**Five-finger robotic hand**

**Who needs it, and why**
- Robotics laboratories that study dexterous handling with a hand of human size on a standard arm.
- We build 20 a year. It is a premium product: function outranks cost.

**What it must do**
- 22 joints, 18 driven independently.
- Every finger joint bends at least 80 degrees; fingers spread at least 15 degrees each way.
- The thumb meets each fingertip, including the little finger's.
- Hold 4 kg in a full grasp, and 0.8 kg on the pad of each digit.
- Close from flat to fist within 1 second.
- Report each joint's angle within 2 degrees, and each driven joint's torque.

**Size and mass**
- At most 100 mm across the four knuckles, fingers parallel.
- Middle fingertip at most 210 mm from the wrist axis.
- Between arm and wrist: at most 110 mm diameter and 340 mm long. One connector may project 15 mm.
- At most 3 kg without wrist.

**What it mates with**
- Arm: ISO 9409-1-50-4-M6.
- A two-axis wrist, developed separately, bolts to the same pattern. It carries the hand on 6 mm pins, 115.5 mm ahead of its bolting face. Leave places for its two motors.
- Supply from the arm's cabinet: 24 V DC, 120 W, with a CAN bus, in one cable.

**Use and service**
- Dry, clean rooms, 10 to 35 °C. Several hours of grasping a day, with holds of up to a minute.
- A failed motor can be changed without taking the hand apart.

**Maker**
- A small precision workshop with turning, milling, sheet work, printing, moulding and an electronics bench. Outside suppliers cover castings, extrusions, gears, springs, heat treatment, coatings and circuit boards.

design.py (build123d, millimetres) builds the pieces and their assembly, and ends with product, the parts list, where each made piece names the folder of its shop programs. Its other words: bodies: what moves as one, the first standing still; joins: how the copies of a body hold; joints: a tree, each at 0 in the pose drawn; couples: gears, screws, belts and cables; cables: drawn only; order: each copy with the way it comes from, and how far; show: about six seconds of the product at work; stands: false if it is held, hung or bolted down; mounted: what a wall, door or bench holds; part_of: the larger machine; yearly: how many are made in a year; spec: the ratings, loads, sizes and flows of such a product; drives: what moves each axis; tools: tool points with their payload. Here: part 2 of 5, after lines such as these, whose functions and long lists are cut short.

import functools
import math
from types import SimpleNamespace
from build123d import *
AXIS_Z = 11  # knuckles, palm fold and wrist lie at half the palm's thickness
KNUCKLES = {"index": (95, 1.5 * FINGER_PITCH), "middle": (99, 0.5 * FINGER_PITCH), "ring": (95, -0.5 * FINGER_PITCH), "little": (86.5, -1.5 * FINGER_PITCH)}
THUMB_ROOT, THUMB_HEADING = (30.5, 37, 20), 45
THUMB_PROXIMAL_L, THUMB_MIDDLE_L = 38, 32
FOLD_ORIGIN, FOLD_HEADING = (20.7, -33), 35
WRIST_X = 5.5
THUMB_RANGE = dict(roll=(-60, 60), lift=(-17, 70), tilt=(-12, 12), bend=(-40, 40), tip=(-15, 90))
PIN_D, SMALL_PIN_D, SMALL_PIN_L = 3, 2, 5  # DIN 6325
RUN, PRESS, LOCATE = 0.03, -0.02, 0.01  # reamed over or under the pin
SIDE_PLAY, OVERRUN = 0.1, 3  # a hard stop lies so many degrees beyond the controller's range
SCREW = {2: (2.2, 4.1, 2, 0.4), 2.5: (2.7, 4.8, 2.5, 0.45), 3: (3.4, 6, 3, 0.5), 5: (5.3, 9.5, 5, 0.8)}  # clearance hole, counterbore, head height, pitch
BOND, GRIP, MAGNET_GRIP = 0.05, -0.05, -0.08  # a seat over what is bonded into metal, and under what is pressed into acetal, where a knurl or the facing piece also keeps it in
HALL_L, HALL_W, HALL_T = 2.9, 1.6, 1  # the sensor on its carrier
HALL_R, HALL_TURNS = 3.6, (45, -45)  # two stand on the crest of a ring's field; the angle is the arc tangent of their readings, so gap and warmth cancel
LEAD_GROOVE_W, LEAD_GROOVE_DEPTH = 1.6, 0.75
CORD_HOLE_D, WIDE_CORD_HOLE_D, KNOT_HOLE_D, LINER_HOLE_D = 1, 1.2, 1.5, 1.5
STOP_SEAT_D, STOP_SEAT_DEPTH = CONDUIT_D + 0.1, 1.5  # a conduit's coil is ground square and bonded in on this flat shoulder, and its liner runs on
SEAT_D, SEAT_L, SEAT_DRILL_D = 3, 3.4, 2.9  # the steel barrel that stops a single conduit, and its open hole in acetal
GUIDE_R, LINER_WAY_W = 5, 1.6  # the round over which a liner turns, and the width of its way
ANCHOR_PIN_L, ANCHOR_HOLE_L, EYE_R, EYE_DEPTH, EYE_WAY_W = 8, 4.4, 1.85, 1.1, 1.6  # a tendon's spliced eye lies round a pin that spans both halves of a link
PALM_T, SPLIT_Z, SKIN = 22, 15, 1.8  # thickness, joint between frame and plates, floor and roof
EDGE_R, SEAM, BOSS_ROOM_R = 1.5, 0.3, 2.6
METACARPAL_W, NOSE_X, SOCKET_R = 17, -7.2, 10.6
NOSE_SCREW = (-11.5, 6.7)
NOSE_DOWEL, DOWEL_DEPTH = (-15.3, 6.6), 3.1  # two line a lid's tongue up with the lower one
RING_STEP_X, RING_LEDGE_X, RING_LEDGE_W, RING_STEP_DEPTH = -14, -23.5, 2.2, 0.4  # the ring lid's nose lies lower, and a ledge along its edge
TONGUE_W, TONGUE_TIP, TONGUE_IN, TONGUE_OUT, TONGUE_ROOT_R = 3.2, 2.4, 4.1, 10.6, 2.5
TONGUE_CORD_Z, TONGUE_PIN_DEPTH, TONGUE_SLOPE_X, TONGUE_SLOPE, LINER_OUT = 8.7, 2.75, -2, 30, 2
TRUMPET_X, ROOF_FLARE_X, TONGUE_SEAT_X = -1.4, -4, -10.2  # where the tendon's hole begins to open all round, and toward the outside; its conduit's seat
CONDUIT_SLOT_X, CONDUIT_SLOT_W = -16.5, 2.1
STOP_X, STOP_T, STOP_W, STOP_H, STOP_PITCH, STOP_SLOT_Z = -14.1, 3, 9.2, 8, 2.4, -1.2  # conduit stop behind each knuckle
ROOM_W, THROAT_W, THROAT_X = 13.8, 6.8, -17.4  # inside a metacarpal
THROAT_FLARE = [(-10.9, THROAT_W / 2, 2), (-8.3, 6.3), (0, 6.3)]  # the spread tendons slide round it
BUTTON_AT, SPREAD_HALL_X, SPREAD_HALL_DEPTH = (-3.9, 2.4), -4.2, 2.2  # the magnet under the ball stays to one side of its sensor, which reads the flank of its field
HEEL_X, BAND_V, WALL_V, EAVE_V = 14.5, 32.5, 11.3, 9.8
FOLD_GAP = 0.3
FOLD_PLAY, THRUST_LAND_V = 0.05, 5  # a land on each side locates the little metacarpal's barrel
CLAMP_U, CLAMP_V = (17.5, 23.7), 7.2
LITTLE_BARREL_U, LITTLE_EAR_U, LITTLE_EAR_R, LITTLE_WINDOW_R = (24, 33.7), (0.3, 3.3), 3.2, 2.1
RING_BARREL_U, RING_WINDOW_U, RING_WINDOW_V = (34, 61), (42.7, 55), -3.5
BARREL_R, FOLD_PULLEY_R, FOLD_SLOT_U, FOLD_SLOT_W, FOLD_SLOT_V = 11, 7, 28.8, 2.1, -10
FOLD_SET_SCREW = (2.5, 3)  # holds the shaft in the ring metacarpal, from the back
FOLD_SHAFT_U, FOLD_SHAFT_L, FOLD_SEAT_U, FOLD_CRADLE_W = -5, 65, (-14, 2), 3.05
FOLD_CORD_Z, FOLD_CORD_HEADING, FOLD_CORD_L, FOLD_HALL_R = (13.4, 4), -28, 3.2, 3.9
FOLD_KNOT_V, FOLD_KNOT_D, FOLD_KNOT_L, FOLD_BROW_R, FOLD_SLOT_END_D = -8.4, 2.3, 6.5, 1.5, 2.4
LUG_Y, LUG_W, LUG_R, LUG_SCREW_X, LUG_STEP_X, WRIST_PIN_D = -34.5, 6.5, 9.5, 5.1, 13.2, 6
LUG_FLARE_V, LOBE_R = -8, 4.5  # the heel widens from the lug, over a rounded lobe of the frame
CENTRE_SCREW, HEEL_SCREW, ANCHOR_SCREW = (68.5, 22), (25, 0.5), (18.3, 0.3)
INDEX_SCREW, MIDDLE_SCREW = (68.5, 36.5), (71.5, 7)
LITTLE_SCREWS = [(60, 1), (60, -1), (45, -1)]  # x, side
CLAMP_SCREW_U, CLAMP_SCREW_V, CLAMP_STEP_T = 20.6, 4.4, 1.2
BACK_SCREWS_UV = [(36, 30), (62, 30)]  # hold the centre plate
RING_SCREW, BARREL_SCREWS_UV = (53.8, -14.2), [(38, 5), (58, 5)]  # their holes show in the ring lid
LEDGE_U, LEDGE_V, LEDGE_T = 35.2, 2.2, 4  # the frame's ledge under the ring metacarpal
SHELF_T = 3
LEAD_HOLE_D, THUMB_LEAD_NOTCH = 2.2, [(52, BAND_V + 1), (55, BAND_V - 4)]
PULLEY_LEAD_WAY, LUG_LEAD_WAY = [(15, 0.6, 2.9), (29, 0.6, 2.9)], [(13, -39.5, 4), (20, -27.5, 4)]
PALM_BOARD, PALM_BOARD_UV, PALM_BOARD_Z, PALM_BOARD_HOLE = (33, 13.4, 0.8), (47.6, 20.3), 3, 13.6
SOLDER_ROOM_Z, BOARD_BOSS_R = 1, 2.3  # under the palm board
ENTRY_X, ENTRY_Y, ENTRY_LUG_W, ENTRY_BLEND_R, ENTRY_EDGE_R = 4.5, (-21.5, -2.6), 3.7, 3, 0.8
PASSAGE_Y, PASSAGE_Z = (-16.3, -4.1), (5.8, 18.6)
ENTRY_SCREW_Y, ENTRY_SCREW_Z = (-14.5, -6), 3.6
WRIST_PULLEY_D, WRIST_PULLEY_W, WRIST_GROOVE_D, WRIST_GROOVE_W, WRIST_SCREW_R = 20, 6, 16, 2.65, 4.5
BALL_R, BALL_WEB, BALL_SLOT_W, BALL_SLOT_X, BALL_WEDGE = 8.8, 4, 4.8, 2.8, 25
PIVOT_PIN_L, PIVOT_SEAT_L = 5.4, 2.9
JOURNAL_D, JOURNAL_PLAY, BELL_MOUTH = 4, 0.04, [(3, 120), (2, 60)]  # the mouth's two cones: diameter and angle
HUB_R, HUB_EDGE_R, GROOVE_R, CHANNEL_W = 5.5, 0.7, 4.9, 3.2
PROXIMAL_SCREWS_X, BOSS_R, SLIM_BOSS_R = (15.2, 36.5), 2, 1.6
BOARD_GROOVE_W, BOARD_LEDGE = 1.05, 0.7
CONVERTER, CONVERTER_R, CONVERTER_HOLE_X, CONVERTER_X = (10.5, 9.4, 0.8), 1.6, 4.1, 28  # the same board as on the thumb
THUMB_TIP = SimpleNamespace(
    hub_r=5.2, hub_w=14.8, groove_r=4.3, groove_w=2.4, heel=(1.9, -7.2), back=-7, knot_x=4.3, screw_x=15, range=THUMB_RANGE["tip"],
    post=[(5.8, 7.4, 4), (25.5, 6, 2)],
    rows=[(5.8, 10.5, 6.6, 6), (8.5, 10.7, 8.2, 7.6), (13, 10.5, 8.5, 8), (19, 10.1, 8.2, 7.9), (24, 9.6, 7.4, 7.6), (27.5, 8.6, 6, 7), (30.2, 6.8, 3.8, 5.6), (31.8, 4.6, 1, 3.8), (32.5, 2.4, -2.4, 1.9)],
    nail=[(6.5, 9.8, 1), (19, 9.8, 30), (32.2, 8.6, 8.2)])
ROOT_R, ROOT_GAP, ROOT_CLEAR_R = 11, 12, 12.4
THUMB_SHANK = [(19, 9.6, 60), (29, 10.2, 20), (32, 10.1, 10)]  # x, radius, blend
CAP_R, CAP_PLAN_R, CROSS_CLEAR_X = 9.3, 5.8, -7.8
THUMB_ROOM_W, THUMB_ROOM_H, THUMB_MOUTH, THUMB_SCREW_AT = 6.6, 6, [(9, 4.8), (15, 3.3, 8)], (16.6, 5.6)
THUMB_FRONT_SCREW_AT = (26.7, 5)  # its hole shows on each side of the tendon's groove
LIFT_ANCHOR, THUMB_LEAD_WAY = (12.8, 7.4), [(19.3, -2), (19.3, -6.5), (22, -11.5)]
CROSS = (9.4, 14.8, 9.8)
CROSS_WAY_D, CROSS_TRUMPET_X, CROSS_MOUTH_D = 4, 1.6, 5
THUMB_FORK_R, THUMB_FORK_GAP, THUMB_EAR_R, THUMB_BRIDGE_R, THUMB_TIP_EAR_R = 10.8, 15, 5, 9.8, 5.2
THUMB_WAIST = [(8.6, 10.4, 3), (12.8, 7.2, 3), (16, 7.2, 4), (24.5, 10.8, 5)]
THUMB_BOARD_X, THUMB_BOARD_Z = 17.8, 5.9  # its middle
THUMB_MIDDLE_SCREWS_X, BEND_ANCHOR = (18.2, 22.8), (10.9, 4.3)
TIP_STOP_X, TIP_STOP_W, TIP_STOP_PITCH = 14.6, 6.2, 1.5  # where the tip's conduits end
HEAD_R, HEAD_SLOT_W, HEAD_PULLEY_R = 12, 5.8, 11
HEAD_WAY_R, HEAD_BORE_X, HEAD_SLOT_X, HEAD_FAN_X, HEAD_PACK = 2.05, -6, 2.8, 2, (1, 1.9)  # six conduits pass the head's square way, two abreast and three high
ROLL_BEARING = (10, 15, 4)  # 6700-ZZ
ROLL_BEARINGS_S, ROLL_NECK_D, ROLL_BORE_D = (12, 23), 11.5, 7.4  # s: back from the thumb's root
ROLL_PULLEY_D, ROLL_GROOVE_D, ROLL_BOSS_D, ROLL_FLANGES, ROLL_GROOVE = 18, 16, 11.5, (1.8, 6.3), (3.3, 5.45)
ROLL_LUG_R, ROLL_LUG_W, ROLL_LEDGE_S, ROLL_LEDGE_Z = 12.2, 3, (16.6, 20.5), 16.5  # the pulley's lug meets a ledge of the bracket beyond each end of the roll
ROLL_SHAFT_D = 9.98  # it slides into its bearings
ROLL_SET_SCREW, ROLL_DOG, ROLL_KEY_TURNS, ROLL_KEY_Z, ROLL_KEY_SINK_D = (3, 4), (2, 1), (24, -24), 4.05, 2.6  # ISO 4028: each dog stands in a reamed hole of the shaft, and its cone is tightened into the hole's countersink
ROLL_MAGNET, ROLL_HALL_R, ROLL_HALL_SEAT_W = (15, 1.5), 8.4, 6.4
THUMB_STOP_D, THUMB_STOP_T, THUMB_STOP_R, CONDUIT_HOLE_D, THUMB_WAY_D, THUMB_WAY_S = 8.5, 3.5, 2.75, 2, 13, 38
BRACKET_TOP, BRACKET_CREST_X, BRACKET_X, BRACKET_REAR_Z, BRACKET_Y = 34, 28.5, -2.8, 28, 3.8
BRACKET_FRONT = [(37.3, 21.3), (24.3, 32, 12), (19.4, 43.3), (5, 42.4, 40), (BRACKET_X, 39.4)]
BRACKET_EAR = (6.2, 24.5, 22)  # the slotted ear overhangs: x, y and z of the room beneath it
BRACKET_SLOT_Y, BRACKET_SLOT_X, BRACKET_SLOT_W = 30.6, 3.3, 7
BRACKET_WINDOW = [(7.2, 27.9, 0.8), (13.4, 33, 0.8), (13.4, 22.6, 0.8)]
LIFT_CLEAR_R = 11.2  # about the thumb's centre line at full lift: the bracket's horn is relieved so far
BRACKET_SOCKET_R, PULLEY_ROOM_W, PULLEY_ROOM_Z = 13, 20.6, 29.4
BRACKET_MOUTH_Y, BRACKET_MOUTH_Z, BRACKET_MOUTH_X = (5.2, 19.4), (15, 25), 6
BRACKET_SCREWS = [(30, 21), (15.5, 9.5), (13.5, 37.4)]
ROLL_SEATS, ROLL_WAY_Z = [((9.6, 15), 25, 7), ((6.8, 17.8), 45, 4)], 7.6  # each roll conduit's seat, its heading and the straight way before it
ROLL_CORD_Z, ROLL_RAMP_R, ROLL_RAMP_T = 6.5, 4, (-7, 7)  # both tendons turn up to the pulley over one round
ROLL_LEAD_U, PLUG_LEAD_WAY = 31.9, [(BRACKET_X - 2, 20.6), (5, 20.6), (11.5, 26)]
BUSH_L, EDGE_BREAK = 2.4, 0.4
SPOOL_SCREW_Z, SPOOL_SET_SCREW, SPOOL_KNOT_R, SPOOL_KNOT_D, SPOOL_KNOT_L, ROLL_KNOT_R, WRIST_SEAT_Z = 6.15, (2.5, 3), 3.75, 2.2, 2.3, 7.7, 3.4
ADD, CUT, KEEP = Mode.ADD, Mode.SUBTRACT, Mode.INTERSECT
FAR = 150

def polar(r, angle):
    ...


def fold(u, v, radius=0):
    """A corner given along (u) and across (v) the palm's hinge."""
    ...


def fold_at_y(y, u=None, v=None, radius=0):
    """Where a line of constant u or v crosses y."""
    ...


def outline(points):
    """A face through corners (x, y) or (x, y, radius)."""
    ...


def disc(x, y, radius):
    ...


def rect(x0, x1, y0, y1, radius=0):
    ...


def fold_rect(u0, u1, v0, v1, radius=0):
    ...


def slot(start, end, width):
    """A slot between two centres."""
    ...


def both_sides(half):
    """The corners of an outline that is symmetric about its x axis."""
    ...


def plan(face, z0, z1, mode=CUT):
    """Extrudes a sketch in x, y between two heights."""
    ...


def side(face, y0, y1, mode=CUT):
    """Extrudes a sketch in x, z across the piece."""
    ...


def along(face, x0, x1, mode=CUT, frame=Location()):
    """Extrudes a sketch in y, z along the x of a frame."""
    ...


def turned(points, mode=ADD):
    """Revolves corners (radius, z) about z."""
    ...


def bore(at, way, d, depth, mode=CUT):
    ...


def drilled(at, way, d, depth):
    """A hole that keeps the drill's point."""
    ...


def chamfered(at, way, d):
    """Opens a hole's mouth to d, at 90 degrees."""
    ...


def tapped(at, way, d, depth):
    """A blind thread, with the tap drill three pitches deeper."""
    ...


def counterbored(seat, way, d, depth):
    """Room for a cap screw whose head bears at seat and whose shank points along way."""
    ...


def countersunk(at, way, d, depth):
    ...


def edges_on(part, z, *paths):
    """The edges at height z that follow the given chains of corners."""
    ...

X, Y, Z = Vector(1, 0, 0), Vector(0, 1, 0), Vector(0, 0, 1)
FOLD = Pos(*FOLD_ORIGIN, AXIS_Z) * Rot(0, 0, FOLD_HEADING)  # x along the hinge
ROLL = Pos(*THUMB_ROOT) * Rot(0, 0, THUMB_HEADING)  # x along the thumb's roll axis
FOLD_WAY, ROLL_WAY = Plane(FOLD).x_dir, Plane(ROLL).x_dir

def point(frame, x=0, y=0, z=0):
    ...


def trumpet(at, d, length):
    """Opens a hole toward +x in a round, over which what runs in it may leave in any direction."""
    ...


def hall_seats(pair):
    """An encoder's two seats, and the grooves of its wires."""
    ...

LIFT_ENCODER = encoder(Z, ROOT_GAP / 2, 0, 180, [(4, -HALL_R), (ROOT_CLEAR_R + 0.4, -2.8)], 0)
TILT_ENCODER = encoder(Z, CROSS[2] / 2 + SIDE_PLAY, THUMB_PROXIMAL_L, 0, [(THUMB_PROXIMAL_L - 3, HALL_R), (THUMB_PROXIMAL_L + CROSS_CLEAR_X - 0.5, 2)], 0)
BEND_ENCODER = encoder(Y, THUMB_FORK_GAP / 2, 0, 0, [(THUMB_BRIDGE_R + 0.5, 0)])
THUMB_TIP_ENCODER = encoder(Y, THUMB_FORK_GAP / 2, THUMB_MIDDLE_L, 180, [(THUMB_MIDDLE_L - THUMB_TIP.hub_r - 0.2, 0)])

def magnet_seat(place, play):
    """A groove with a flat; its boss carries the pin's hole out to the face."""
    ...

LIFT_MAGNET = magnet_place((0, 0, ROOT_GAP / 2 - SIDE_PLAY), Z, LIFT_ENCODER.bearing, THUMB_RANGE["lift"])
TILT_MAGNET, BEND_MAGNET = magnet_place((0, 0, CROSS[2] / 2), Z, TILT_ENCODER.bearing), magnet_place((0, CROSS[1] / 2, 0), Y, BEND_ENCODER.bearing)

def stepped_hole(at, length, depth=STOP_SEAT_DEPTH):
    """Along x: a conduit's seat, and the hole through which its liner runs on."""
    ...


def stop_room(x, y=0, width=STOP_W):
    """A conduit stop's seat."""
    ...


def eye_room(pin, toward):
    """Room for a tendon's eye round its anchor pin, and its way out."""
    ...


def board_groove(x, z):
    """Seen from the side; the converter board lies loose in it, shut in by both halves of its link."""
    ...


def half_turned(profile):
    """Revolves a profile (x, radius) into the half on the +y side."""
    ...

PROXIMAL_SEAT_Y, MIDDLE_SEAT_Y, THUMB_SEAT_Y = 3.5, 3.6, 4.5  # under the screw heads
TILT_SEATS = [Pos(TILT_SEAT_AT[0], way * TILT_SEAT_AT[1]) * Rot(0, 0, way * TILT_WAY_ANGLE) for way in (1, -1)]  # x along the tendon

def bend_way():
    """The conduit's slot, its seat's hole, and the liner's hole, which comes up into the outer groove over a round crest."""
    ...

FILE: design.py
@functools.cache
def thumb_proximal_half():
    """The upper half: a domed ear over the roll hub, and a rounded cap over the cross."""
    end, (last_x, last_r, _) = THUMB_PROXIMAL_L, THUMB_SHANK[-1]
    touch = math.degrees(math.atan2(last_r, last_x - end) - math.acos(CAP_R / math.hypot(last_x - end, last_r)))
    corner = (end + CAP_R, CAP_R * math.tan(math.radians(touch / 2)), CAP_R)
    rise = math.degrees(math.atan2(THUMB_SHANK[0][1], THUMB_SHANK[0][0]) + math.acos(ROOT_R / math.hypot(*THUMB_SHANK[0][:2])))
    heel = (-ROOT_R, ROOT_R * math.tan(math.radians(180 - rise) / 2), ROOT_R)
    with BuildPart() as half:
        revolve(outline([(-ROOT_R, 0), heel, *THUMB_SHANK, corner, (end + CAP_R, 0)]), Axis.X, 180)
        plan(disc(0, 0, ROOT_CLEAR_R), 0, ROOT_GAP / 2)
        plan(rect(end + CROSS_CLEAR_X, FAR, -FAR, FAR), 0, CROSS[2] / 2 + SIDE_PLAY)
        plan(outline(both_sides([(-FAR, FAR), (end + CROSS_CLEAR_X, FAR), (end + CROSS_CLEAR_X, CAP_PLAN_R, 2.2), (end + CAP_PLAN_R, CAP_PLAN_R, CAP_PLAN_R)])), 0, FAR, KEEP)
        plan(outline(both_sides([*THUMB_MOUTH, (end, THUMB_ROOM_W / 2)])), 0, THUMB_ROOM_H / 2)
        bend_way()
        for way, tilt_seat in zip((1, -1), TILT_SEATS):
            pin = (LIFT_ANCHOR[0], way * LIFT_ANCHOR[1])
            plan(eye_room(pin, (pin[0] - 4, pin[1])), 0, EYE_DEPTH)
            bore((*pin, 0), Z, SMALL_PIN_D + GRIP, ANCHOR_HOLE_L)
            plan(tilt_seat * slot((-2 * SEAT_D, 0), (0, 0), CONDUIT_SLOT_W), 0, CONDUIT_SLOT_W / 2)
            plan(tilt_seat * slot((0, 0), (3 * SEAT_D, 0), LINER_WAY_W), 0, LINER_HOLE_D / 2)
            bore(point(tilt_seat), Z, SEAT_D + GRIP, SEAT_L / 2 + BOND)
        for x, face in ((0, ROOT_GAP / 2), (end, CROSS[2] / 2 + SIDE_PLAY)):
            bore((x, 0, 0), Z, JOURNAL_D, face + PIVOT_PIN_L - PIVOT_SEAT_L)
    return half.part


@functools.cache
def make_thumb_upper_half():
    """Holds the sensors of lift and tilt; the leads leave through its side."""
    with BuildPart() as half:
        add(thumb_proximal_half())
        hall_seats(LIFT_ENCODER)
        hall_seats(TILT_ENCODER)
        for start, end in zip(THUMB_LEAD_WAY, THUMB_LEAD_WAY[1:]):
            plan(slot(start, end, LEAD_GROOVE_W), 0, THUMB_ROOM_H / 2)
        for way in (1, -1):
            tapped((THUMB_SCREW_AT[0], way * THUMB_SCREW_AT[1], 0), Z, 2, 4.8)
            bore((THUMB_FRONT_SCREW_AT[0], way * THUMB_FRONT_SCREW_AT[1], 0), Z, 2, ROOT_R)
    return half.part


THUMB_SCREWS = [(x, way * y, -4) for x, y in (THUMB_SCREW_AT, THUMB_FRONT_SCREW_AT) for way in (1, -1)]


@functools.cache
def make_thumb_lower_half():
    with BuildPart() as half:
        add(thumb_proximal_half().mirror(Plane.XY))
        for at in THUMB_SCREWS:
            counterbored(at, Z, 2, -at[2])
    return half.part


@functools.cache
def make_thumb_cross():
    """The universal joint's centre; the tip's two conduits and the leads pass through it"""
    length, width, height = CROSS
    with BuildPart() as cross:
        plan(rect(-length / 2, length / 2, -width / 2, width / 2, 0.6), -height / 2, height / 2, ADD)
        bore((-length, 0, 0), X, CROSS_WAY_D, 2 * length)
        trumpet((CROSS_TRUMPET_X, 0, 0), CROSS_WAY_D, length / 2 - CROSS_TRUMPET_X)
        chamfered((-length / 2, 0, 0), X, CROSS_MOUTH_D)
        bore((0, -width, 0), Y, PIN_D + PRESS, 2 * width)
        bore((0, 0, -height), Z, PIN_D + PRESS, 2 * height)
        magnet_seat(BEND_MAGNET, BOND)
        magnet_seat(TILT_MAGNET, BOND)
    return cross.part


@functools.cache
def thumb_middle_half():
    """A fork round the cross, a neck under the converter board, and a fork round the tip's hub: the +y half."""
    end, r, ear = THUMB_MIDDLE_L, THUMB_FORK_R, THUMB_TIP_EAR_R
    length, width, _ = CONVERTER
    hub = THUMB_TIP.hub_r + 0.3
    with BuildPart() as half:
        half_turned(outline([(-r, 0), (-r, r, r), (3, r, 20), *THUMB_WAIST, (end + r, r, r), (end + r, 0)]))
        top = [(-THUMB_EAR_R, 3.6, THUMB_EAR_R - 0.2), (7, 7.3, 2), (end - 8.5, 7.3), (end - 7.6, 6.4), (end - hub, ear), (end + ear, ear, ear)]
        bottom = [(end + ear, -ear, ear), (end - 1.9, -ear), (end - 2.6, -7.3), (7, -7.3, 2), (-THUMB_EAR_R, -3.6, THUMB_EAR_R - 0.2)]
        side(outline(top + bottom), 0, FAR, KEEP)
        side(disc(0, 0, THUMB_BRIDGE_R), 0, THUMB_FORK_GAP / 2)
        side(disc(end, 0, hub) + rect(end - hub, FAR, 0, FAR) + rect(end - 1.9, FAR, -FAR, 0), 0, THUMB_FORK_GAP / 2)
        mouth = TIP_STOP_PITCH + CONDUIT_SLOT_W / 2
        channel = outline([(TIP_STOP_X, -mouth), (TIP_STOP_X + 1.6, -mouth), (TIP_STOP_X + 3, -5.2, 2), (end - 3, -5.8), (end, -5.8), (end, 4.2), (TIP_STOP_X + 2.5, 4.2), (TIP_STOP_X + 1.6, mouth), (TIP_STOP_X, mouth)])
        side(channel - slot(*[(x, 0) for x in THUMB_MIDDLE_SCREWS_X], 2 * SLIM_BOSS_R), 0, CHANNEL_W / 2)
        side(rect(0, TIP_STOP_X, -mouth, mouth), 0, BALL_SLOT_W / 2)
        side(stop_room(TIP_STOP_X, 0, TIP_STOP_W), 0, STOP_H / 2 + 0.05)
        window = (THUMB_BOARD_X - length / 2 + BOARD_LEDGE, THUMB_BOARD_X + length / 2 - BOARD_LEDGE)
        side(board_groove(THUMB_BOARD_X, THUMB_BOARD_Z) + rect(*window, THUMB_BOARD_Z, FAR), 0, width / 2 + SIDE_PLAY)
        side(rect(*window, THUMB_BOARD_Z - 2, FAR, 1), 0, width / 2 - BOARD_LEDGE)
        side(rect(0, window[0] + 0.8, -BEND_ANCHOR[1] - EYE_R, BEND_ANCHOR[1] + EYE_R, 1.1), 0, EYE_DEPTH)
        for way in (1, -1):
            bore((BEND_ANCHOR[0], 0, way * BEND_ANCHOR[1]), Y, SMALL_PIN_D + GRIP, ANCHOR_HOLE_L)
        bore((0, 0, 0), Y, JOURNAL_D, 2 * r)
        bore((end, 0, 0), Y, PIN_D + GRIP, 2 * r)
    return half.part


@functools.cache
def make_thumb_sensor_half():
    with BuildPart() as half:
        add(thumb_middle_half())
        hall_seats(BEND_ENCODER)
        hall_seats(THUMB_TIP_ENCODER)
        for x in THUMB_MIDDLE_SCREWS_X:
            bore((x, 0, 0), Y, 2, 2 * THUMB_FORK_R)
    return half.part


@functools.cache
def make_thumb_plain_half():
    with BuildPart() as half:
        add(thumb_middle_half().mirror(Plane.XZ))
        for x in THUMB_MIDDLE_SCREWS_X:
            counterbored((x, -THUMB_SEAT_Y, 0), Y, 2, THUMB_SEAT_Y)
    return half.part


ROLL_SHAFT_END = ROLL_BEARINGS_S[1] + ROLL_BEARING[2]
ROLL_PULLEY_L = ROLL_BEARINGS_S[1] - ROLL_BEARINGS_S[0] - ROLL_BEARING[2]
ROLL_GROOVE_Z = sum(ROLL_GROOVE) / 2
ROLL_SCREW_TURN = -90 - THUMB_RANGE["roll"][0]  # the set screws face the bracket's open underside at the start of the roll
ROLL_KEYS = [Plane(Rot(ROLL_SCREW_TURN + turn, 0, 0) * Pos(-ROLL_BEARINGS_S[0] - ROLL_BEARING[2] - ROLL_KEY_Z, 0, -ROLL_SHAFT_D / 2)) for turn in ROLL_KEY_TURNS]
LIFT_CORD_HOLES = [((-4, way * 11.3, 0), (-11.5, way * 2.4, 0)) for way in (1, -1)]  # from the rim into the bore, lined


@functools.cache
def make_roll_hub():
    """A hollow shaft with a flattened ball: the thumb lifts about the ball's pins. The outer joints' conduits pass right through, and bend over a round cheek."""
    shaft, neck, r, half = ROLL_SHAFT_D / 2, ROLL_NECK_D / 2, HEAD_PULLEY_R, HEAD_SLOT_W / 2
    with BuildPart() as hub:
        Sphere(HEAD_R, rotation=(0, 90, 0))
        revolve(outline([(0, 0), (0, neck), (-ROLL_BEARINGS_S[0], neck), (-ROLL_BEARINGS_S[0], shaft), (EDGE_BREAK - ROLL_SHAFT_END, shaft), (-ROLL_SHAFT_END, shaft - EDGE_BREAK), (-ROLL_SHAFT_END, 0)]), Axis.X)
        plan(rect(-FAR, FAR, -FAR, FAR), SIDE_PLAY - ROOT_GAP / 2, ROOT_GAP / 2 - SIDE_PLAY, KEEP)
        along(rect(-half, half, -half, half, HEAD_WAY_R), HEAD_BORE_X, HEAD_R)
        drilled((-ROLL_SHAFT_END, 0, 0), X, ROLL_BORE_D, ROLL_SHAFT_END + HEAD_BORE_X)
        bore((-ROLL_SHAFT_END, 0, 0), X, THUMB_STOP_D, THUMB_STOP_T)
        fan = outline([(0, -half), (HEAD_FAN_X, -half, GUIDE_R), tuple(Vector(HEAD_FAN_X, -half) + Vector(*polar(2 * r, THUMB_RANGE["lift"][0])))[:2], (0, -FAR)]) & disc(0, 0, r)
        cheek = outline([(-FAR, half), (0, half, GUIDE_R), (HEAD_SLOT_X, r, 3), (-FAR, r)])
        plan(rect(HEAD_BORE_X, FAR, -FAR, FAR) - [fan, cheek, rect(-FAR, 0, -r, 0), rect(-FAR, -HEAD_FAN_X, -r, r)], -half, half)
        for key in ROLL_KEYS:
            bore(key.origin, key.z_dir, ROLL_DOG[0] + LOCATE, shaft)
            chamfered(key.origin, key.z_dir, ROLL_KEY_SINK_D)
        bore((0, 0, -HEAD_R), Z, PIN_D + PRESS, 2 * HEAD_R)
        magnet_seat(LIFT_MAGNET, BOND)
        for start, end in LIFT_CORD_HOLES:
            way = (Vector(end) - Vector(start)).normalized()
            bore(Vector(start) - way, way, LINER_HOLE_D, (Vector(end) - Vector(start)).length + 1)
    return hub.part


def make_roll_pulley():
    """Spaces the two bearings and carries the roll magnet and the stop lug; the tendon is knotted through its flange."""
    hole, boss, rim, floor = (ROLL_BEARING[0] + RUN) / 2, ROLL_BOSS_D / 2, ROLL_PULLEY_D / 2, ROLL_GROOVE_D / 2
    (z0, z1), (g0, g1) = ROLL_FLANGES, ROLL_GROOVE
    with BuildPart() as pulley:
        turned([(hole, 0), (boss, 0), (boss, z0), (rim, z0), (rim, g0), (floor, g0), (floor, g1), (rim, g1), (rim, z1), (boss, z1), (boss, ROLL_PULLEY_L), (hole, ROLL_PULLEY_L)])
        lug = outline(both_sides([(floor - 1, 3.4), (rim - 0.7, 3.4), (rim, ROLL_LUG_W / 2, 1.6), (ROLL_LUG_R, ROLL_LUG_W / 2, 0.4)]))
        plan(Rot(0, 0, -THUMB_RANGE["roll"][0]) * lug, z0, g0, ADD)
        for turn in ROLL_KEY_TURNS:
            bore((0, 0, ROLL_KEY_Z), (*polar(1, turn), 0), ROLL_SET_SCREW[0], ROLL_PULLEY_D)
        bore((-ROLL_KNOT_R, 0, 0), Z, WIDE_CORD_HOLE_D, ROLL_PULLEY_L)
    return pulley.part


THUMB_STOP_HOLES = [*[polar(THUMB_STOP_R, 90 + 360 / 7 * k) for k in range(7)], (0, 0)]
THUMB_STOP_ORDER = [("bend", 1), ("tilt", 1), ("lift", 1), ("bend", -1), ("tip", -1), ("lift", -1), ("tip", 1), ("tilt", -1)]


def make_thumb_conduit_stop():
    """The lift's two conduits seat in its back, and the other six slide through. It stands on a shoulder in the roll hub, so thrust and pull cancel there, and neither reaches the bearings"""
    with BuildPart() as stop:
        bore((0, 0, 0), Z, THUMB_STOP_D - BOND, THUMB_STOP_T, ADD)
        for at, (joint, _) in zip(THUMB_STOP_HOLES, THUMB_STOP_ORDER):
            bore((*at, 0), Z, LINER_HOLE_D if joint == "lift" else CONDUIT_HOLE_D, THUMB_STOP_T)
            bore((*at, THUMB_STOP_T), -Z, STOP_SEAT_D, STOP_SEAT_DEPTH)
    return stop.part


def make_tip_conduit_stop():
    """The tip's conduits end here, in the link before their joint, so that roll, lift, tilt and bend leave their tendons' length alone"""
    with BuildPart() as stop:
        plan(rect(-STOP_T / 2, STOP_T / 2, -TIP_STOP_W / 2, TIP_STOP_W / 2, STOP_T / 2), -STOP_H / 2, STOP_H / 2, ADD)
        for way in (1, -1):
            stepped_hole((-STOP_T / 2, way * TIP_STOP_PITCH, 0), STOP_T)
    return stop.part


ROLL_SEAT_PLACES = [Pos(*at, ROLL_CORD_Z) * Rot(0, 0, angle) for at, angle, _ in ROLL_SEATS]
ROLL_WAYS = [[(BRACKET_X - 2, point(place, -straight).Y), *[tuple(point(place, x))[:2] for x in (-straight, 0, GUIDE_R)]] for place, (_, _, straight) in zip(ROLL_SEAT_PLACES, ROLL_SEATS)]
PULLEY_ROOM_S = (ROLL_BEARINGS_S[0] + ROLL_BEARING[2] - SIDE_PLAY, ROLL_BEARINGS_S[1] + SIDE_PLAY)
WRIST_SCREWS = [(WRIST_X + way * WRIST_SCREW_R, BRACKET_Y, AXIS_Z) for way in (1, -1)]


@functools.cache
def make_thumb_bracket():
    """The ball of the thumb: a socket and two bearing seats at 45 degrees, a room for the roll pulley, and the conduits' mouth."""
    inner = [(BRACKET_X, BRACKET_Y), fold_at_y(BRACKET_Y, v=BAND_V + SEAM, radius=8), fold(44, BAND_V + SEAM)]
    drop, run, roof = BRACKET_TOP - BRACKET_REAR_Z, BRACKET_CREST_X - BRACKET_X, ROLL_CORD_Z + LINER_WAY_W / 2
    crown, (cos, sin) = (run**2 + drop**2) / (2 * drop), polar(1, THUMB_RANGE["lift"][1])
    with BuildPart() as bracket:
        plan(outline(inner + BRACKET_FRONT), SHELF_T, BRACKET_TOP, ADD)
        side(rect(-FAR, BRACKET_CREST_X, 0, FAR) - disc(BRACKET_CREST_X, BRACKET_TOP - crown, crown), -FAR, FAR)
        upper = [e for e in bracket.edges() if min((e @ 0).Z, (e @ 1).Z) > BRACKET_REAR_Z - 0.1 and abs((e @ 0).X - (e @ 1).X) > 0.5]
        fillet([e for e in upper if min((e @ 0).Y, (e @ 1).Y) > 39 and e.center().X < 18], 4)
        upper = [e for e in bracket.edges() if min((e @ 0).Z, (e @ 1).Z) > BRACKET_REAR_Z - 0.1 and abs((e @ 0).X - (e @ 1).X) > 0.5]
        fillet([e for e in upper if max((e @ 0).Y, (e @ 1).Y) < 19.5], EDGE_R)
        plan(slot((-FAR, BRACKET_SLOT_Y), (BRACKET_SLOT_X, BRACKET_SLOT_Y), BRACKET_SLOT_W), 0, FAR)
        plan(rect(-FAR, BRACKET_EAR[0], BRACKET_EAR[1], FAR, 4.1), 0, BRACKET_EAR[2])
        add(ROLL * Rot(0, 90, 0) * Solid.make_sphere(BRACKET_SOCKET_R), mode=CUT)
        relief = [((r * cos - LIFT_CLEAR_R) / sin, r) for r in (0, 2 * BRACKET_SOCKET_R)]
        revolve(ROLL * outline([*relief, (BRACKET_SOCKET_R, relief[1][1]), (BRACKET_SOCKET_R, 0)]), Axis(THUMB_ROOT, ROLL_WAY), mode=CUT)
        bore(point(ROLL), -ROLL_WAY, ROLL_BEARING[1] + RUN, ROLL_SHAFT_END)  # the rings are set with retaining compound
        bore(point(ROLL), -ROLL_WAY, THUMB_WAY_D, THUMB_WAY_S)
        plan(Pos(0, 0, -THUMB_ROOT[2]) * ROLL * rect(-PULLEY_ROOM_S[1], -PULLEY_ROOM_S[0], -PULLEY_ROOM_W / 2, PULLEY_ROOM_W / 2, 3.1), 0, PULLEY_ROOM_Z)
        plan(Pos(0, 0, -THUMB_ROOT[2]) * ROLL * rect(-ROLL_LEDGE_S[1], -ROLL_LEDGE_S[0], -ROLL_LUG_R - 0.6, ROLL_LUG_R + 0.6, 1.6), 0, ROLL_LEDGE_Z)
        for under, t in (polar(ROLL_HALL_R, turn) for turn in HALL_TURNS):
            niche = rect(-ROLL_LEDGE_S[1], HALL_T - PULLEY_ROOM_S[0], t - ROLL_HALL_SEAT_W / 2, t + ROLL_HALL_SEAT_W / 2, 1.6)
            plan(Pos(0, 0, -THUMB_ROOT[2]) * ROLL * niche, 0, THUMB_ROOT[2] - under + HALL_W + SIDE_PLAY)
        plan(outline(BRACKET_WINDOW), PULLEY_ROOM_Z - 1, FAR)
        along(rect(*BRACKET_MOUTH_Y, *BRACKET_MOUTH_Z, 3.1), -FAR, BRACKET_MOUTH_X)
        for way in ROLL_WAYS:
            plan(slot(way[0], way[1], CONDUIT_SLOT_W) + slot(way[1], way[2], CONDUIT_SLOT_W), 0, ROLL_WAY_Z)
            plan(slot(way[2], way[3], LINER_WAY_W), 0, roof)
            bore((*way[2], 0), Z, SEAT_D + BOND, ROLL_CORD_Z + SEAT_L / 2)
        brow = -PULLEY_ROOM_S[1] - ROLL_RAMP_R
        ramp = rect(brow, -ROLL_LEDGE_S[1], 0, roof + ROLL_RAMP_R - 0.5) - disc(brow, roof + ROLL_RAMP_R, ROLL_RAMP_R)
        extrude(Pos(0, 0, -THUMB_ROOT[2]) * ROLL * Pos(0, ROLL_RAMP_T[0], 0) * (Plane.XZ * ramp), amount=ROLL_RAMP_T[1] - ROLL_RAMP_T[0], dir=Plane(ROLL).y_dir, mode=CUT)
        plan(slot(*PLUG_LEAD_WAY[:2], CONDUIT_SLOT_W) + slot(*PLUG_LEAD_WAY[1:], CONDUIT_SLOT_W), 0, ROLL_WAY_Z)
        plan(slot(fold(ROLL_LEAD_U, BAND_V - 1), fold(ROLL_LEAD_U, BAND_V + 8), 3.2), 0, SHELF_T + 3)
        for at in BRACKET_SCREWS:
            tapped((*at, SHELF_T), Z, 3, 6)
        for at in WRIST_SCREWS:
            tapped(at, Y, 2.5, 5.6)
    return bracket.part


def make_wrist_pulley():
    """Takes the wrist's bend tendons when the hand is on its wrist."""
    rim, floor, g0, g1 = WRIST_PULLEY_D / 2, WRIST_GROOVE_D / 2, (WRIST_PULLEY_W - WRIST_GROOVE_W) / 2, (WRIST_PULLEY_W + WRIST_GROOVE_W) / 2
    with BuildPart() as pulley:
        turned([(0, 0), (rim - EDGE_BREAK, 0), (rim, EDGE_BREAK), (rim, g0), (floor, g0), (floor, g1), (rim, g1), (rim, WRIST_PULLEY_W - EDGE_BREAK), (rim - EDGE_BREAK, WRIST_PULLEY_W), (0, WRIST_PULLEY_W)])
        for way in (1, -1):
            counterbored((way * WRIST_SCREW_R, 0, WRIST_SEAT_Z), -Z, 2.5, WRIST_PULLEY_W)
    return pulley.part


# ---- Palm

HALF = METACARPAL_W / 2
ROOF_Z = PALM_T - SKIN
LID_SEAT_Z = {d: PALM_T - SCREW[d][2] - 0.1 for d in SCREW}
LUG_SEAT_Z, BACK_SEAT_Z, RING_SEAT_Z = 17, 2.2, 4.2
LUG_SCREWS = [(WRIST_X + way * LUG_SCREW_X, LUG_Y) for way in (1, -1)]
CLAMP_SCREWS = [fold(CLAMP_SCREW_U, way * CLAMP_SCREW_V)[:2] for way in (1, -1)]
BACK_SCREWS = [fold(*uv)[:2] for uv in BACK_SCREWS_UV]

PALM_BOARD_PLACE = Pos(*fold(*PALM_BOARD_UV)[:2]) * Rot(0, 0, FOLD_HEADING)
BOARD_SCREWS = [fold(PALM_BOARD_UV[0] + way * PALM_BOARD_HOLE, PALM_BOARD_UV[1])[:2] for way in (1, -1)]
BARREL_SCREWS = [fold(*uv)[:2] for uv in BARREL_SCREWS_UV]
FOLD_SET_SCREW_AT = fold(BARREL_SCREWS_UV[1][0], 0)[:2]
FOLD_KNOT_AT = fold(FOLD_SLOT_U, FOLD_KNOT_V)[:2]
FOLD_CORD = Pos(*fold(FOLD_SLOT_U, WALL_V)[:2]) * Rot(0, 0, FOLD_CORD_HEADING)  # x along the lined holes of the fold's tendons, which end at its origin


def flank(finger, way, x=NOSE_X, radius=0):
    """A corner on a metacarpal's side, x from its knuckle."""
    return KNUCKLES[finger][0] + x, KNUCKLES[finger][1] + way * HALF, radius


def nose_pair(finger, at=NOSE_SCREW):
    x, y = KNUCKLES[finger]
    return [(x + at[0], y + way * at[1]) for way in (1, -1)]


LID_SCREWS = {
    "index": [*nose_pair("index"), INDEX_SCREW], "middle": [*nose_pair("middle"), MIDDLE_SCREW], "ring": nose_pair("ring"),
    "little": [*nose_pair("little"), *[(x, KNUCKLES["little"][1] + way * NOSE_SCREW[1]) for x, way in LITTLE_SCREWS]]}

THUMB_EDGE = [fold_at_y(flank("index", 1)[1], v=BAND_V, radius=8), flank("index", 1)]
MIDDLE_EDGE = [flank("middle", -1), fold_at_y(flank("middle", -1)[1], u=RING_BARREL_U[1] + FOLD_GAP)]
NOTCH_X = 84
NOSES = [*THUMB_EDGE, flank("index", -1), (NOTCH_X, flank("index", -1)[1], 2.4), (NOTCH_X, flank("middle", 1)[1], 2.4), flank("middle", 1), MIDDLE_EDGE[0]]
CLAMP = [fold(CLAMP_U[1], -CLAMP_V, 1), fold(CLAMP_U[0], -CLAMP_V, 1), fold(CLAMP_U[0], 0), fold(0, 0)]
LUG = [(WRIST_X - LUG_R, LUG_Y - LUG_W / 2), (WRIST_X - LUG_R, LUG_Y + LUG_W / 2), (HEEL_X, LUG_Y + LUG_W / 2, 1.6)]
LUG_FLARE = [fold(0, LUG_FLARE_V), (LUG_STEP_X + 1.2, LUG_Y - LUG_W / 2, 10)]


def room(finger):
    """The front of a metacarpal's room, from its +y wall to its -y wall."""
    x, y = KNUCKLES[finger]
    return [(x + THROAT_X, y + ROOM_W / 2, 1.6), (x + THROAT_X, y - ROOM_W / 2, 1.6)]


@functools.cache
def palm_room():
    """Where the conduits fan out, between the screw bosses"""
    wall, rib_x = WALL_V + 1.7, CENTRE_SCREW[0] - 4
    boss = [fold(75.2, BAND_V - SKIN, 1.6), (INDEX_SCREW[0] - 1.3, INDEX_SCREW[1] - 2.8, 2.5), (INDEX_SCREW[0] + 2.8, INDEX_SCREW[1] - 2.8, 2.5), (INDEX_SCREW[0] + 2.8, room("index")[0][1], 1.6)]
    inside = outline([
        (19.5, PASSAGE_Y[1]), (27.5, PASSAGE_Y[1], 4), fold(30, BAND_V - SKIN, 2), *boss, *room("index"),
        (rib_x, room("index")[1][1], 4), (rib_x, room("middle")[0][1], 4), *room("middle"), (room("middle")[1][0] - 7, room("middle")[1][1], 1.6), (74.4, 9.8, 2.5), (68.5, 9.8, 2),
        fold(64.5, wall, 1.5), fold(RING_WINDOW_U[1], wall), fold(RING_WINDOW_U[1], EAVE_V - 1), fold(RING_WINDOW_U[0], EAVE_V - 1), fold(RING_WINDOW_U[0], wall, 1.6),
        fold(FOLD_SLOT_U + 2.7, wall, 1.6), *[tuple(point(FOLD_CORD, -FOLD_CORD_L, y))[:2] for y in (1.7, -1.7)], fold(CLAMP_U[1] - 2, CLAMP_V + 3), fold(CLAMP_U[0], CLAMP_V, 2), fold(CLAMP_U[0], -1), fold(0, -1), fold(0, 4.2, 1.6),
        (17, -25, 1.6), (17, -19, 1.6), (19.5, -17.5)])
    return inside - [slot(fold(u, v), fold(u, BAND_V), 2 * BOSS_ROOM_R) for u, v in BACK_SCREWS_UV]


def tongue(finger, way):
    """The blade above (1) or below (-1) a knuckle ball, with its pin hole, its conduit's seat, and the way of the knuckle's tendon, whose mouth is round wherever the liner bears."""
    x, y = KNUCKLES[finger]
    level = lambda h: AXIS_Z + way * h
    span = lambda a, b: sorted((level(a), level(b)))
    run, drop = polar(2 * TONGUE_W, TONGUE_SLOPE)
    reach = SOCKET_R - TONGUE_ROOT_R + 0.02
    bearing = 180 - math.degrees(math.asin((TONGUE_W / 2 + TONGUE_ROOT_R - 0.01) / reach))
    root = outline(both_sides([(-SOCKET_R - 0.5, TONGUE_W), polar(SOCKET_R + 0.5, bearing), polar(reach, bearing)])) - [disc(*polar(reach, turn), TONGUE_ROOT_R) for turn in (bearing, -bearing)]
    plan(Pos(x, y) * (root + slot((-SOCKET_R, 0), (TONGUE_TIP - TONGUE_W / 2, 0), TONGUE_W)), *span(TONGUE_IN, TONGUE_OUT), ADD)
    side(Pos(x + TONGUE_SLOPE_X, level(TONGUE_OUT)) * outline([(0, 0), (run, 0), (run, -way * drop)]), y - TONGUE_W, y + TONGUE_W)
    start = CONDUIT_SLOT_X - (0 if way > 0 else 3)
    plan(slot((x + start + 1, y), (x + TONGUE_SEAT_X, y), CONDUIT_SLOT_W), *span(TONGUE_CORD_Z - 1.1, AXIS_Z + 1))
    bore((x + TONGUE_SEAT_X, y, level(TONGUE_CORD_Z - SEAT_L / 2)), way * Z, SEAT_D + BOND, 2 * SEAT_L)
    bore((x + TONGUE_TIP, y, level(TONGUE_CORD_Z)), -X, LINER_WAY_W, TONGUE_TIP - TONGUE_SEAT_X)
    trumpet((x + TRUMPET_X, y, level(TONGUE_CORD_Z)), LINER_WAY_W, TONGUE_TIP - TRUMPET_X + 0.2)
    roof = rect(x + ROOF_FLARE_X, x + TONGUE_TIP, *span(TONGUE_CORD_Z + 0.1, AXIS_Z)) - disc(x + ROOF_FLARE_X, level(TONGUE_CORD_Z + LINER_WAY_W / 2 + GUIDE_R), GUIDE_R - 0.02)
    side(roof, y - LINER_WAY_W / 2 + 0.02, y + LINER_WAY_W / 2 - 0.02)
    bore((x, y, level(TONGUE_IN)), way * Z, SMALL_PIN_D + RUN, TONGUE_PIN_DEPTH)


def base_nose(finger):
    """Socket, lower tongue, the conduit stop's seat and the spread sensor's groove."""
    x, y = KNUCKLES[finger]
    ledge = AXIS_Z - TONGUE_IN
    plan(disc(x, y, SOCKET_R), 0, PALM_T)
    plan(Pos(x, y) * outline(both_sides([(THROAT_X - 2, THROAT_W / 2), *THROAT_FLARE])), ledge, PALM_T)
    plan(stop_room(x + STOP_X, y), ledge, PALM_T)
    tongue(finger, -1)
    plan(slot((x + THROAT_X - 1, y), (x + SPREAD_HALL_X, y), HALL_W), ledge - HALL_T, ledge)
    plan(slot((x + SPREAD_HALL_X - HALL_L, y), (x + SPREAD_HALL_X + HALL_L / 2, y), HALL_W), ledge - SPREAD_HALL_DEPTH, ledge)
    for at in LID_SCREWS[finger]:
        tapped((*at, SPLIT_Z), -Z, 2, 6)
    for at in nose_pair(finger, NOSE_DOWEL):
        bore((*at, SPLIT_Z), -Z, SMALL_PIN_D + LOCATE, DOWEL_DEPTH)


def lid_nose(finger):
    x, y = KNUCKLES[finger]
    plan(disc(x, y, SOCKET_R), 0, PALM_T)
    plan(slot((x + THROAT_X - 1, y), (x + CONDUIT_SLOT_X, y), TONGUE_W), SPLIT_Z, ROOF_Z)
    tongue(finger, 1)
    for at in LID_SCREWS[finger]:
        counterbored((*at, LID_SEAT_Z[2]), -Z, 2, PALM_T)
    for at in nose_pair(finger, NOSE_DOWEL):
        bore((*at, SPLIT_Z), Z, SMALL_PIN_D + LOCATE, DOWEL_DEPTH)


@functools.cache
def make_palm_frame():
    """An open tray with the index and middle metacarpals, a seat and a cradle for the fold's shaft, a ledge for the ring metacarpal, half the wrist lug and a shelf for the thumb."""
    far = RING_BARREL_U[1] + FOLD_GAP
    thumb_side = [(HEEL_X + 1.5, ENTRY_Y[1]), (HEEL_X + 1.5, BRACKET_Y - 0.45)]
    seat = [fold_at_y(MIDDLE_EDGE[0][1], u=far + 6), fold(far + 4, -3.2, 2), fold(far, -3.2)]
    lobe = [fold(0, -9.3), (21, -42.4, 6), (LUG_STEP_X, LUG_Y - LUG_W / 2)]
    with BuildPart() as frame:
        plan(outline([*LUG, (HEEL_X, ENTRY_Y[1]), *thumb_side, *NOSES, *seat, fold(far, WALL_V), fold(CLAMP_U[1], WALL_V), *CLAMP, *lobe]), 0, SPLIT_Z, ADD)
        plan(outline([(11, 6, 2), (20, 4), (69, 38), (69, 41.5), (58, 43, 10), (42, 37, 10), (26, 41.5, 10), (9.5, 41.5, 3)]) - rect(47, 56.5, 31, 38.4, 2.1), 0, SHELF_T, ADD)
        plan(outline([fold(LEDGE_U, LEDGE_V, 1), fold(far, LEDGE_V, 1.6), fold(far, -1), fold(far + 1, -1), fold(far + 1, WALL_V + 1), fold(LEDGE_U, WALL_V + 1)]), 0, LEDGE_T, ADD)
        plan(fold_rect(CLAMP_U[1] - 1, LITTLE_BARREL_U[0] - FOLD_PLAY, -THRUST_LAND_V, THRUST_LAND_V), 0, SPLIT_Z, ADD)
        side(rect(-FAR, LUG_STEP_X, -1, FAR) - (disc(WRIST_X, AXIS_Z, LUG_R) + rect(WRIST_X, FAR, AXIS_Z - LUG_R, AXIS_Z) & rect(-FAR, FAR, 0, AXIS_Z)), -FAR, ENTRY_Y[0])
        flare = Vector(*LUG_FLARE[0][:2]) - Vector(*LUG_FLARE[1][:2])
        crest = Plane(origin=(*LUG_FLARE[1][:2], SPLIT_Z - LOBE_R), x_dir=flare, z_dir=Z).location
        along(rect(-2 * LOBE_R, 0, 0, 2 * LOBE_R) - disc(0, 0, LOBE_R + 0.01), -2, flare.length + LOBE_R, frame=crest)
        bore((WRIST_X, LUG_Y - LUG_W, AXIS_Z), Y, WRIST_PIN_D, 2 * LUG_W)
        plan(palm_room(), SKIN, SPLIT_Z)
        plan(rect(HEEL_X - 1, 22, *PASSAGE_Y), PASSAGE_Z[0], SPLIT_Z)
        for finger in ("index", "middle"):
            base_nose(finger)
        length, width, between = PALM_BOARD[0] / 2, PALM_BOARD[1] / 2, PALM_BOARD_HOLE - BOARD_BOSS_R
        solder_room = rect(-between, between, -width, width) + [rect(-length, length, *flank, 1.6) for flank in ((-width, -BOARD_BOSS_R), (BOARD_BOSS_R, width))]
        plan(PALM_BOARD_PLACE * solder_room, SOLDER_ROOM_Z, SKIN)
        for at in BOARD_SCREWS:
            plan(disc(*at, BOARD_BOSS_R - 0.1), SKIN, PALM_BOARD_Z, ADD)
            bore((*at, 0), Z, 2, PALM_BOARD_Z)
        for at, d in ((CENTRE_SCREW, 3), (HEEL_SCREW, 3), (ANCHOR_SCREW, 2), (CLAMP_SCREWS[0], 2), (CLAMP_SCREWS[1], 2)):
            tapped((*at, SPLIT_Z), -Z, d, d + 4)
        for at in LUG_SCREWS:
            bore((*at, 0), Z, 2.5, AXIS_Z)
        for at in (*BACK_SCREWS, *BARREL_SCREWS):
            counterbored((*at, BACK_SEAT_Z), Z, 2, SPLIT_Z)
        for at in BRACKET_SCREWS:
            countersunk((*at, 0), Z, 3, SHELF_T)
        for y in ENTRY_SCREW_Y:
            bore((HEEL_X, y, ENTRY_SCREW_Z), X, 2, 6)
        for z in FOLD_CORD_Z:
            bore(point(FOLD_CORD, -FOLD_CORD_L - 1, 0, z), Plane(FOLD_CORD).x_dir, LINER_HOLE_D, FOLD_CORD_L + 2)
        bore(point(FOLD, FOLD_SEAT_U[0]), FOLD_WAY, PIN_D + RUN, FOLD_SEAT_U[1] - FOLD_SEAT_U[0])
        plan(fold_rect(CLAMP_U[0] - 1, CLAMP_U[1] + 1, -FOLD_CRADLE_W / 2, FOLD_CRADLE_W / 2), AXIS_Z - FOLD_CRADLE_W / 2, SPLIT_Z)
        plan(slot(*[fold(*uv) for uv in THUMB_LEAD_NOTCH], 3.2), SPLIT_Z - 3.4, SPLIT_Z)
        plan(slot(fold(ROLL_LEAD_U, BAND_V + 1), fold(ROLL_LEAD_U, BAND_V - 4), 3.2), SHELF_T, SPLIT_Z)
        for start, end in (PULLEY_LEAD_WAY, LUG_LEAD_WAY):
            bore(start, Vector(end) - Vector(start), LEAD_HOLE_D, math.dist(start, end))
    return frame.part


@functools.cache
def palm_top():
    """The five plates as one, with their rounded edges and the room beneath."""
    heel = [(HEEL_X, ENTRY_Y[1]), (20.6, ENTRY_Y[1]), (20.6, 4.6, 1), (24, 4.6), fold_at_y(9, v=BAND_V)]
    far = RING_BARREL_U[1] + FOLD_GAP
    outer = [*LUG_FLARE, LUG[0]]
    with BuildPart() as top:
        plan(outline([*LUG, *heel, *NOSES, MIDDLE_EDGE[1], fold(far, EAVE_V), fold(CLAMP_U[1], EAVE_V), *CLAMP, outer[0]]), SPLIT_Z, PALM_T, ADD)
        fillet(edges_on(top.part, PALM_T, [heel[-1], *THUMB_EDGE], NOSES[2:6], MIDDLE_EDGE, outer), EDGE_R)
        plan(palm_room(), SPLIT_Z, ROOF_Z)
        plan(rect(HEEL_X - 1, 22, *PASSAGE_Y), SPLIT_Z, PASSAGE_Z[1])
        plan(fold_rect(CLAMP_U[1], far, 0, WALL_V), SPLIT_Z, 18)
        for at in (CENTRE_SCREW, HEEL_SCREW):
            counterbored((*at, LID_SEAT_Z[3]), -Z, 3, PALM_T)
    return top.part


CENTRE_SEAM_U = 70.9
HEEL_SEAM_U, HEEL_SEAM_Y, HEEL_TOP_Y, HEEL_GROOVE = 28.6, -17.2, 4.9, 1.6


def plate(corners):
    """Cuts one plate out of the palm's top, half a seam inside the corners."""
    add(palm_top())
    plan(Face(outline(corners).outer_wire().offset_2d(-SEAM / 2, Kind.INTERSECTION)), 0, FAR, KEEP)


@functools.cache
def make_index_plate():
    with BuildPart() as lid:
        plate([CENTRE_SCREW, (FAR, CENTRE_SCREW[1]), (FAR, FAR), fold(CENTRE_SEAM_U, FAR)])
        lid_nose("index")
    return lid.part


@functools.cache
def make_middle_plate():
    with BuildPart() as lid:
        plate([CENTRE_SCREW, (CENTRE_SCREW[0], 0), (FAR, 0), (FAR, CENTRE_SCREW[1])])
        lid_nose("middle")
    return lid.part


@functools.cache
def make_centre_plate():
    with BuildPart() as lid:
        plate([CENTRE_SCREW, fold(CENTRE_SEAM_U, FAR), (0, 40), (0, HEEL_TOP_Y), fold_at_y(HEEL_TOP_Y, u=HEEL_SEAM_U), fold(HEEL_SEAM_U, 0), (CENTRE_SCREW[0], 0)])
        for at in BACK_SCREWS:
            tapped((*at, SPLIT_Z), Z, 2, 4)
    return lid.part


@functools.cache
def make_heel_plate():
    with BuildPart() as lid:
        plate([(0, HEEL_SEAM_Y), fold_at_y(HEEL_SEAM_Y, v=EAVE_V), fold(HEEL_SEAM_U, EAVE_V), fold_at_y(HEEL_TOP_Y, u=HEEL_SEAM_U), (0, HEEL_TOP_Y)])
        bevel = outline([(-HEEL_GROOVE - 1, 1), (0, 1), (0, 0.3 - HEEL_GROOVE)])
        extrude(FOLD * Pos(HEEL_SEAM_U, 0, AXIS_Z) * (Plane.XZ * bevel), amount=FAR, both=True, mode=CUT)
        along(Pos(HEEL_TOP_Y, PALM_T) * bevel, 0, FAR)
    return lid.part


@functools.cache
def make_lug_plate():
    """Closes the heel, and is the cap of the wrist lug's split bearing."""
    with BuildPart() as lid:
        plate([(-20, HEEL_SEAM_Y), (-20, -60), fold(HEEL_SEAM_U, -30), fold(HEEL_SEAM_U, EAVE_V), fold_at_y(HEEL_SEAM_Y, v=EAVE_V)])
        plan(rect(WRIST_X - LUG_R, LUG_STEP_X - 0.2, LUG_Y - LUG_W / 2, LUG_Y + LUG_W / 2), AXIS_Z, SPLIT_Z, ADD)
        side(outline([(-20, AXIS_Z), (WRIST_X - LUG_R, AXIS_Z), (WRIST_X - LUG_R, PALM_T, 8), (HEEL_X, PALM_T), (HEEL_X, FAR), (-20, FAR)]), -FAR, ENTRY_Y[0])
        bore((WRIST_X, LUG_Y - LUG_W, AXIS_Z), Y, WRIST_PIN_D, 2 * LUG_W)
        plan(fold_rect(CLAMP_U[0] - 1, CLAMP_U[1] + 1, -FAR, 0), SPLIT_Z + CLAMP_STEP_T, FAR)
        counterbored((*CLAMP_SCREWS[0], LID_SEAT_Z[2]), -Z, 2, PALM_T)
        bore((*CLAMP_SCREWS[1], 0), Z, SCREW[2][0], PALM_T)
        for at in LUG_SCREWS:
            counterbored((*at, LUG_SEAT_Z), -Z, 2.5, PALM_T)
    return lid.part


RING_EDGES = [[fold_at_y(flank("ring", 1)[1], u=RING_BARREL_U[1], radius=4), flank("ring", 1)], [flank("ring", -1), fold_at_y(flank("ring", -1)[1], u=RING_BARREL_U[0])]]
RING_OUTLINE = [fold(RING_BARREL_U[0], BARREL_R), fold(RING_WINDOW_U[0], BARREL_R), fold(RING_WINDOW_U[0], RING_WINDOW_V, 1.6), fold(RING_WINDOW_U[1], RING_WINDOW_V, 1.6),
                fold(RING_WINDOW_U[1], BARREL_R), fold(RING_BARREL_U[1], BARREL_R, 1), *RING_EDGES[0], *RING_EDGES[1]]
RING_ROOM = [fold(RING_WINDOW_U[0], 0), fold(RING_WINDOW_U[1], 0), fold_at_y(room("ring")[0][1], u=RING_WINDOW_U[1], radius=2), *room("ring"), fold_at_y(room("ring")[1][1], u=RING_WINDOW_U[0], radius=4)]
LITTLE_EDGES = [[fold_at_y(flank("little", 1)[1], u=LITTLE_BARREL_U[1], radius=4), flank("little", 1)], [flank("little", -1), fold_at_y(flank("little", -1)[1], u=LITTLE_EAR_U[0])]]
LITTLE_OUTLINE = [fold(LITTLE_EAR_U[0], -EAVE_V), fold(LITTLE_BARREL_U[0], -EAVE_V, LITTLE_WINDOW_R), fold(LITTLE_BARREL_U[0], BARREL_R), fold(LITTLE_BARREL_U[1], BARREL_R), *LITTLE_EDGES[0], *LITTLE_EDGES[1]]


def little_room():
    top, bottom = room("little")
    inside = outline([fold(LITTLE_EAR_U[1] + 0.4, 1 - EAVE_V), fold(21, 1 - EAVE_V), fold(21, -11.6, 1.6), fold_at_y(top[1], v=-11.6, radius=3), top, bottom, fold_at_y(bottom[1], u=LITTLE_EAR_U[1] + 0.4)])
    return inside - [disc(*at, BOSS_ROOM_R) for at in LID_SCREWS["little"][2:]]


def barrel_top():
    """Rounds the hinge knuckles of a metacarpal's lid."""
    along(rect(0, 2 * BARREL_R, 0, 2 * BARREL_R) - disc(0, 0, BARREL_R), CLAMP_U[1], RING_BARREL_U[1] + 1, frame=FOLD)


def fold_groove():
    """The fold's pulley, cut in the little metacarpal's barrel. At its end each tendon turns over a brow into a hole of its own width."""
    r, low = FOLD_PULLEY_R, FOLD_PULLEY_R - FOLD_BROW_R
    brows = outline(both_sides([(0, r), (FOLD_KNOT_V + CORD_HOLE_D / 2 + 0.15, r, FOLD_BROW_R)]))
    floor = disc(0, 0, r) + [brows, rect(-FAR, 0, -low, low)] & rect(-FAR, r - 0.7, -FAR, FAR)
    along(rect(FOLD_SLOT_V + 1, FAR, -FAR, FAR) - floor, FOLD_SLOT_U - FOLD_SLOT_W / 2, FOLD_SLOT_U + FOLD_SLOT_W / 2, frame=FOLD)
    for way in (1, -1):
        bore(point(FOLD, FOLD_SLOT_U, FOLD_SLOT_V + 1, way * low), way * Z, FOLD_SLOT_END_D, AXIS_Z)
    bore((*FOLD_KNOT_AT, 0), Z, CORD_HOLE_D, PALM_T)


@functools.cache
def make_ring_metacarpal():
    """Lined up by the fold shaft, whose far end it carries, and screwed down on the frame's ledge with a 0.1 feeler beside the little metacarpal."""
    (near, far), step_v = RING_BARREL_U, LEDGE_V - 0.2
    with BuildPart() as base:
        plan(outline(RING_OUTLINE), 0, SPLIT_Z, ADD)
        fillet(edges_on(base.part, 0, [RING_EDGES[1][0], RING_EDGES[1][1]]), EDGE_R)
        plan(fold_rect(LITTLE_BARREL_U[1] + FOLD_PLAY, near + 1, -THRUST_LAND_V, step_v), 0, SPLIT_Z, ADD)
        plan(outline([fold(near - 2, step_v), fold(far - 1.5, step_v), fold(far + 2, step_v - 3.5), fold(far + 2, 2 * BARREL_R), fold(near - 2, 2 * BARREL_R)]), 0, LEDGE_T)
        plan(outline(RING_ROOM), SKIN, SPLIT_Z)
        base_nose("ring")
        bore(point(FOLD, near - 1), FOLD_WAY, PIN_D + RUN, far - near + 2)
        plan(fold_rect(near - 3, near + HALL_T + 0.1, 2.3, WALL_V + 3, 1.3), AXIS_Z - HALL_L / 2, SPLIT_Z)  # the fold's sensor
        counterbored((*RING_SCREW, RING_SEAT_Z), Z, 2, SPLIT_Z)
        for at in BARREL_SCREWS:
            bore((*at, 0), Z, SCREW[2][0], SPLIT_Z)
        bore((*FOLD_SET_SCREW_AT, 0), Z, FOLD_SET_SCREW[0], AXIS_Z)
    return base.part


@functools.cache
def make_ring_lid():
    with BuildPart() as lid:
        plan(outline(RING_OUTLINE), SPLIT_Z, PALM_T, ADD)
        fillet(edges_on(lid.part, PALM_T, RING_EDGES[1]), EDGE_R)
        barrel_top()
        plan(outline(RING_ROOM), SPLIT_Z, ROOF_Z)
        lid_nose("ring")
        ledge = [(RING_STEP_X, -FAR), (FAR, -FAR), (FAR, FAR), (RING_LEDGE_X, FAR), (RING_LEDGE_X, HALF - RING_LEDGE_W, 1.1), (RING_STEP_X, HALF - RING_LEDGE_W)]
        plan(Pos(*KNUCKLES["ring"]) * outline(ledge), PALM_T - RING_STEP_DEPTH, PALM_T)
        for at in (RING_SCREW, *BARREL_SCREWS):
            bore((*at, SPLIT_Z), Z, 2, PALM_T)
    return lid.part
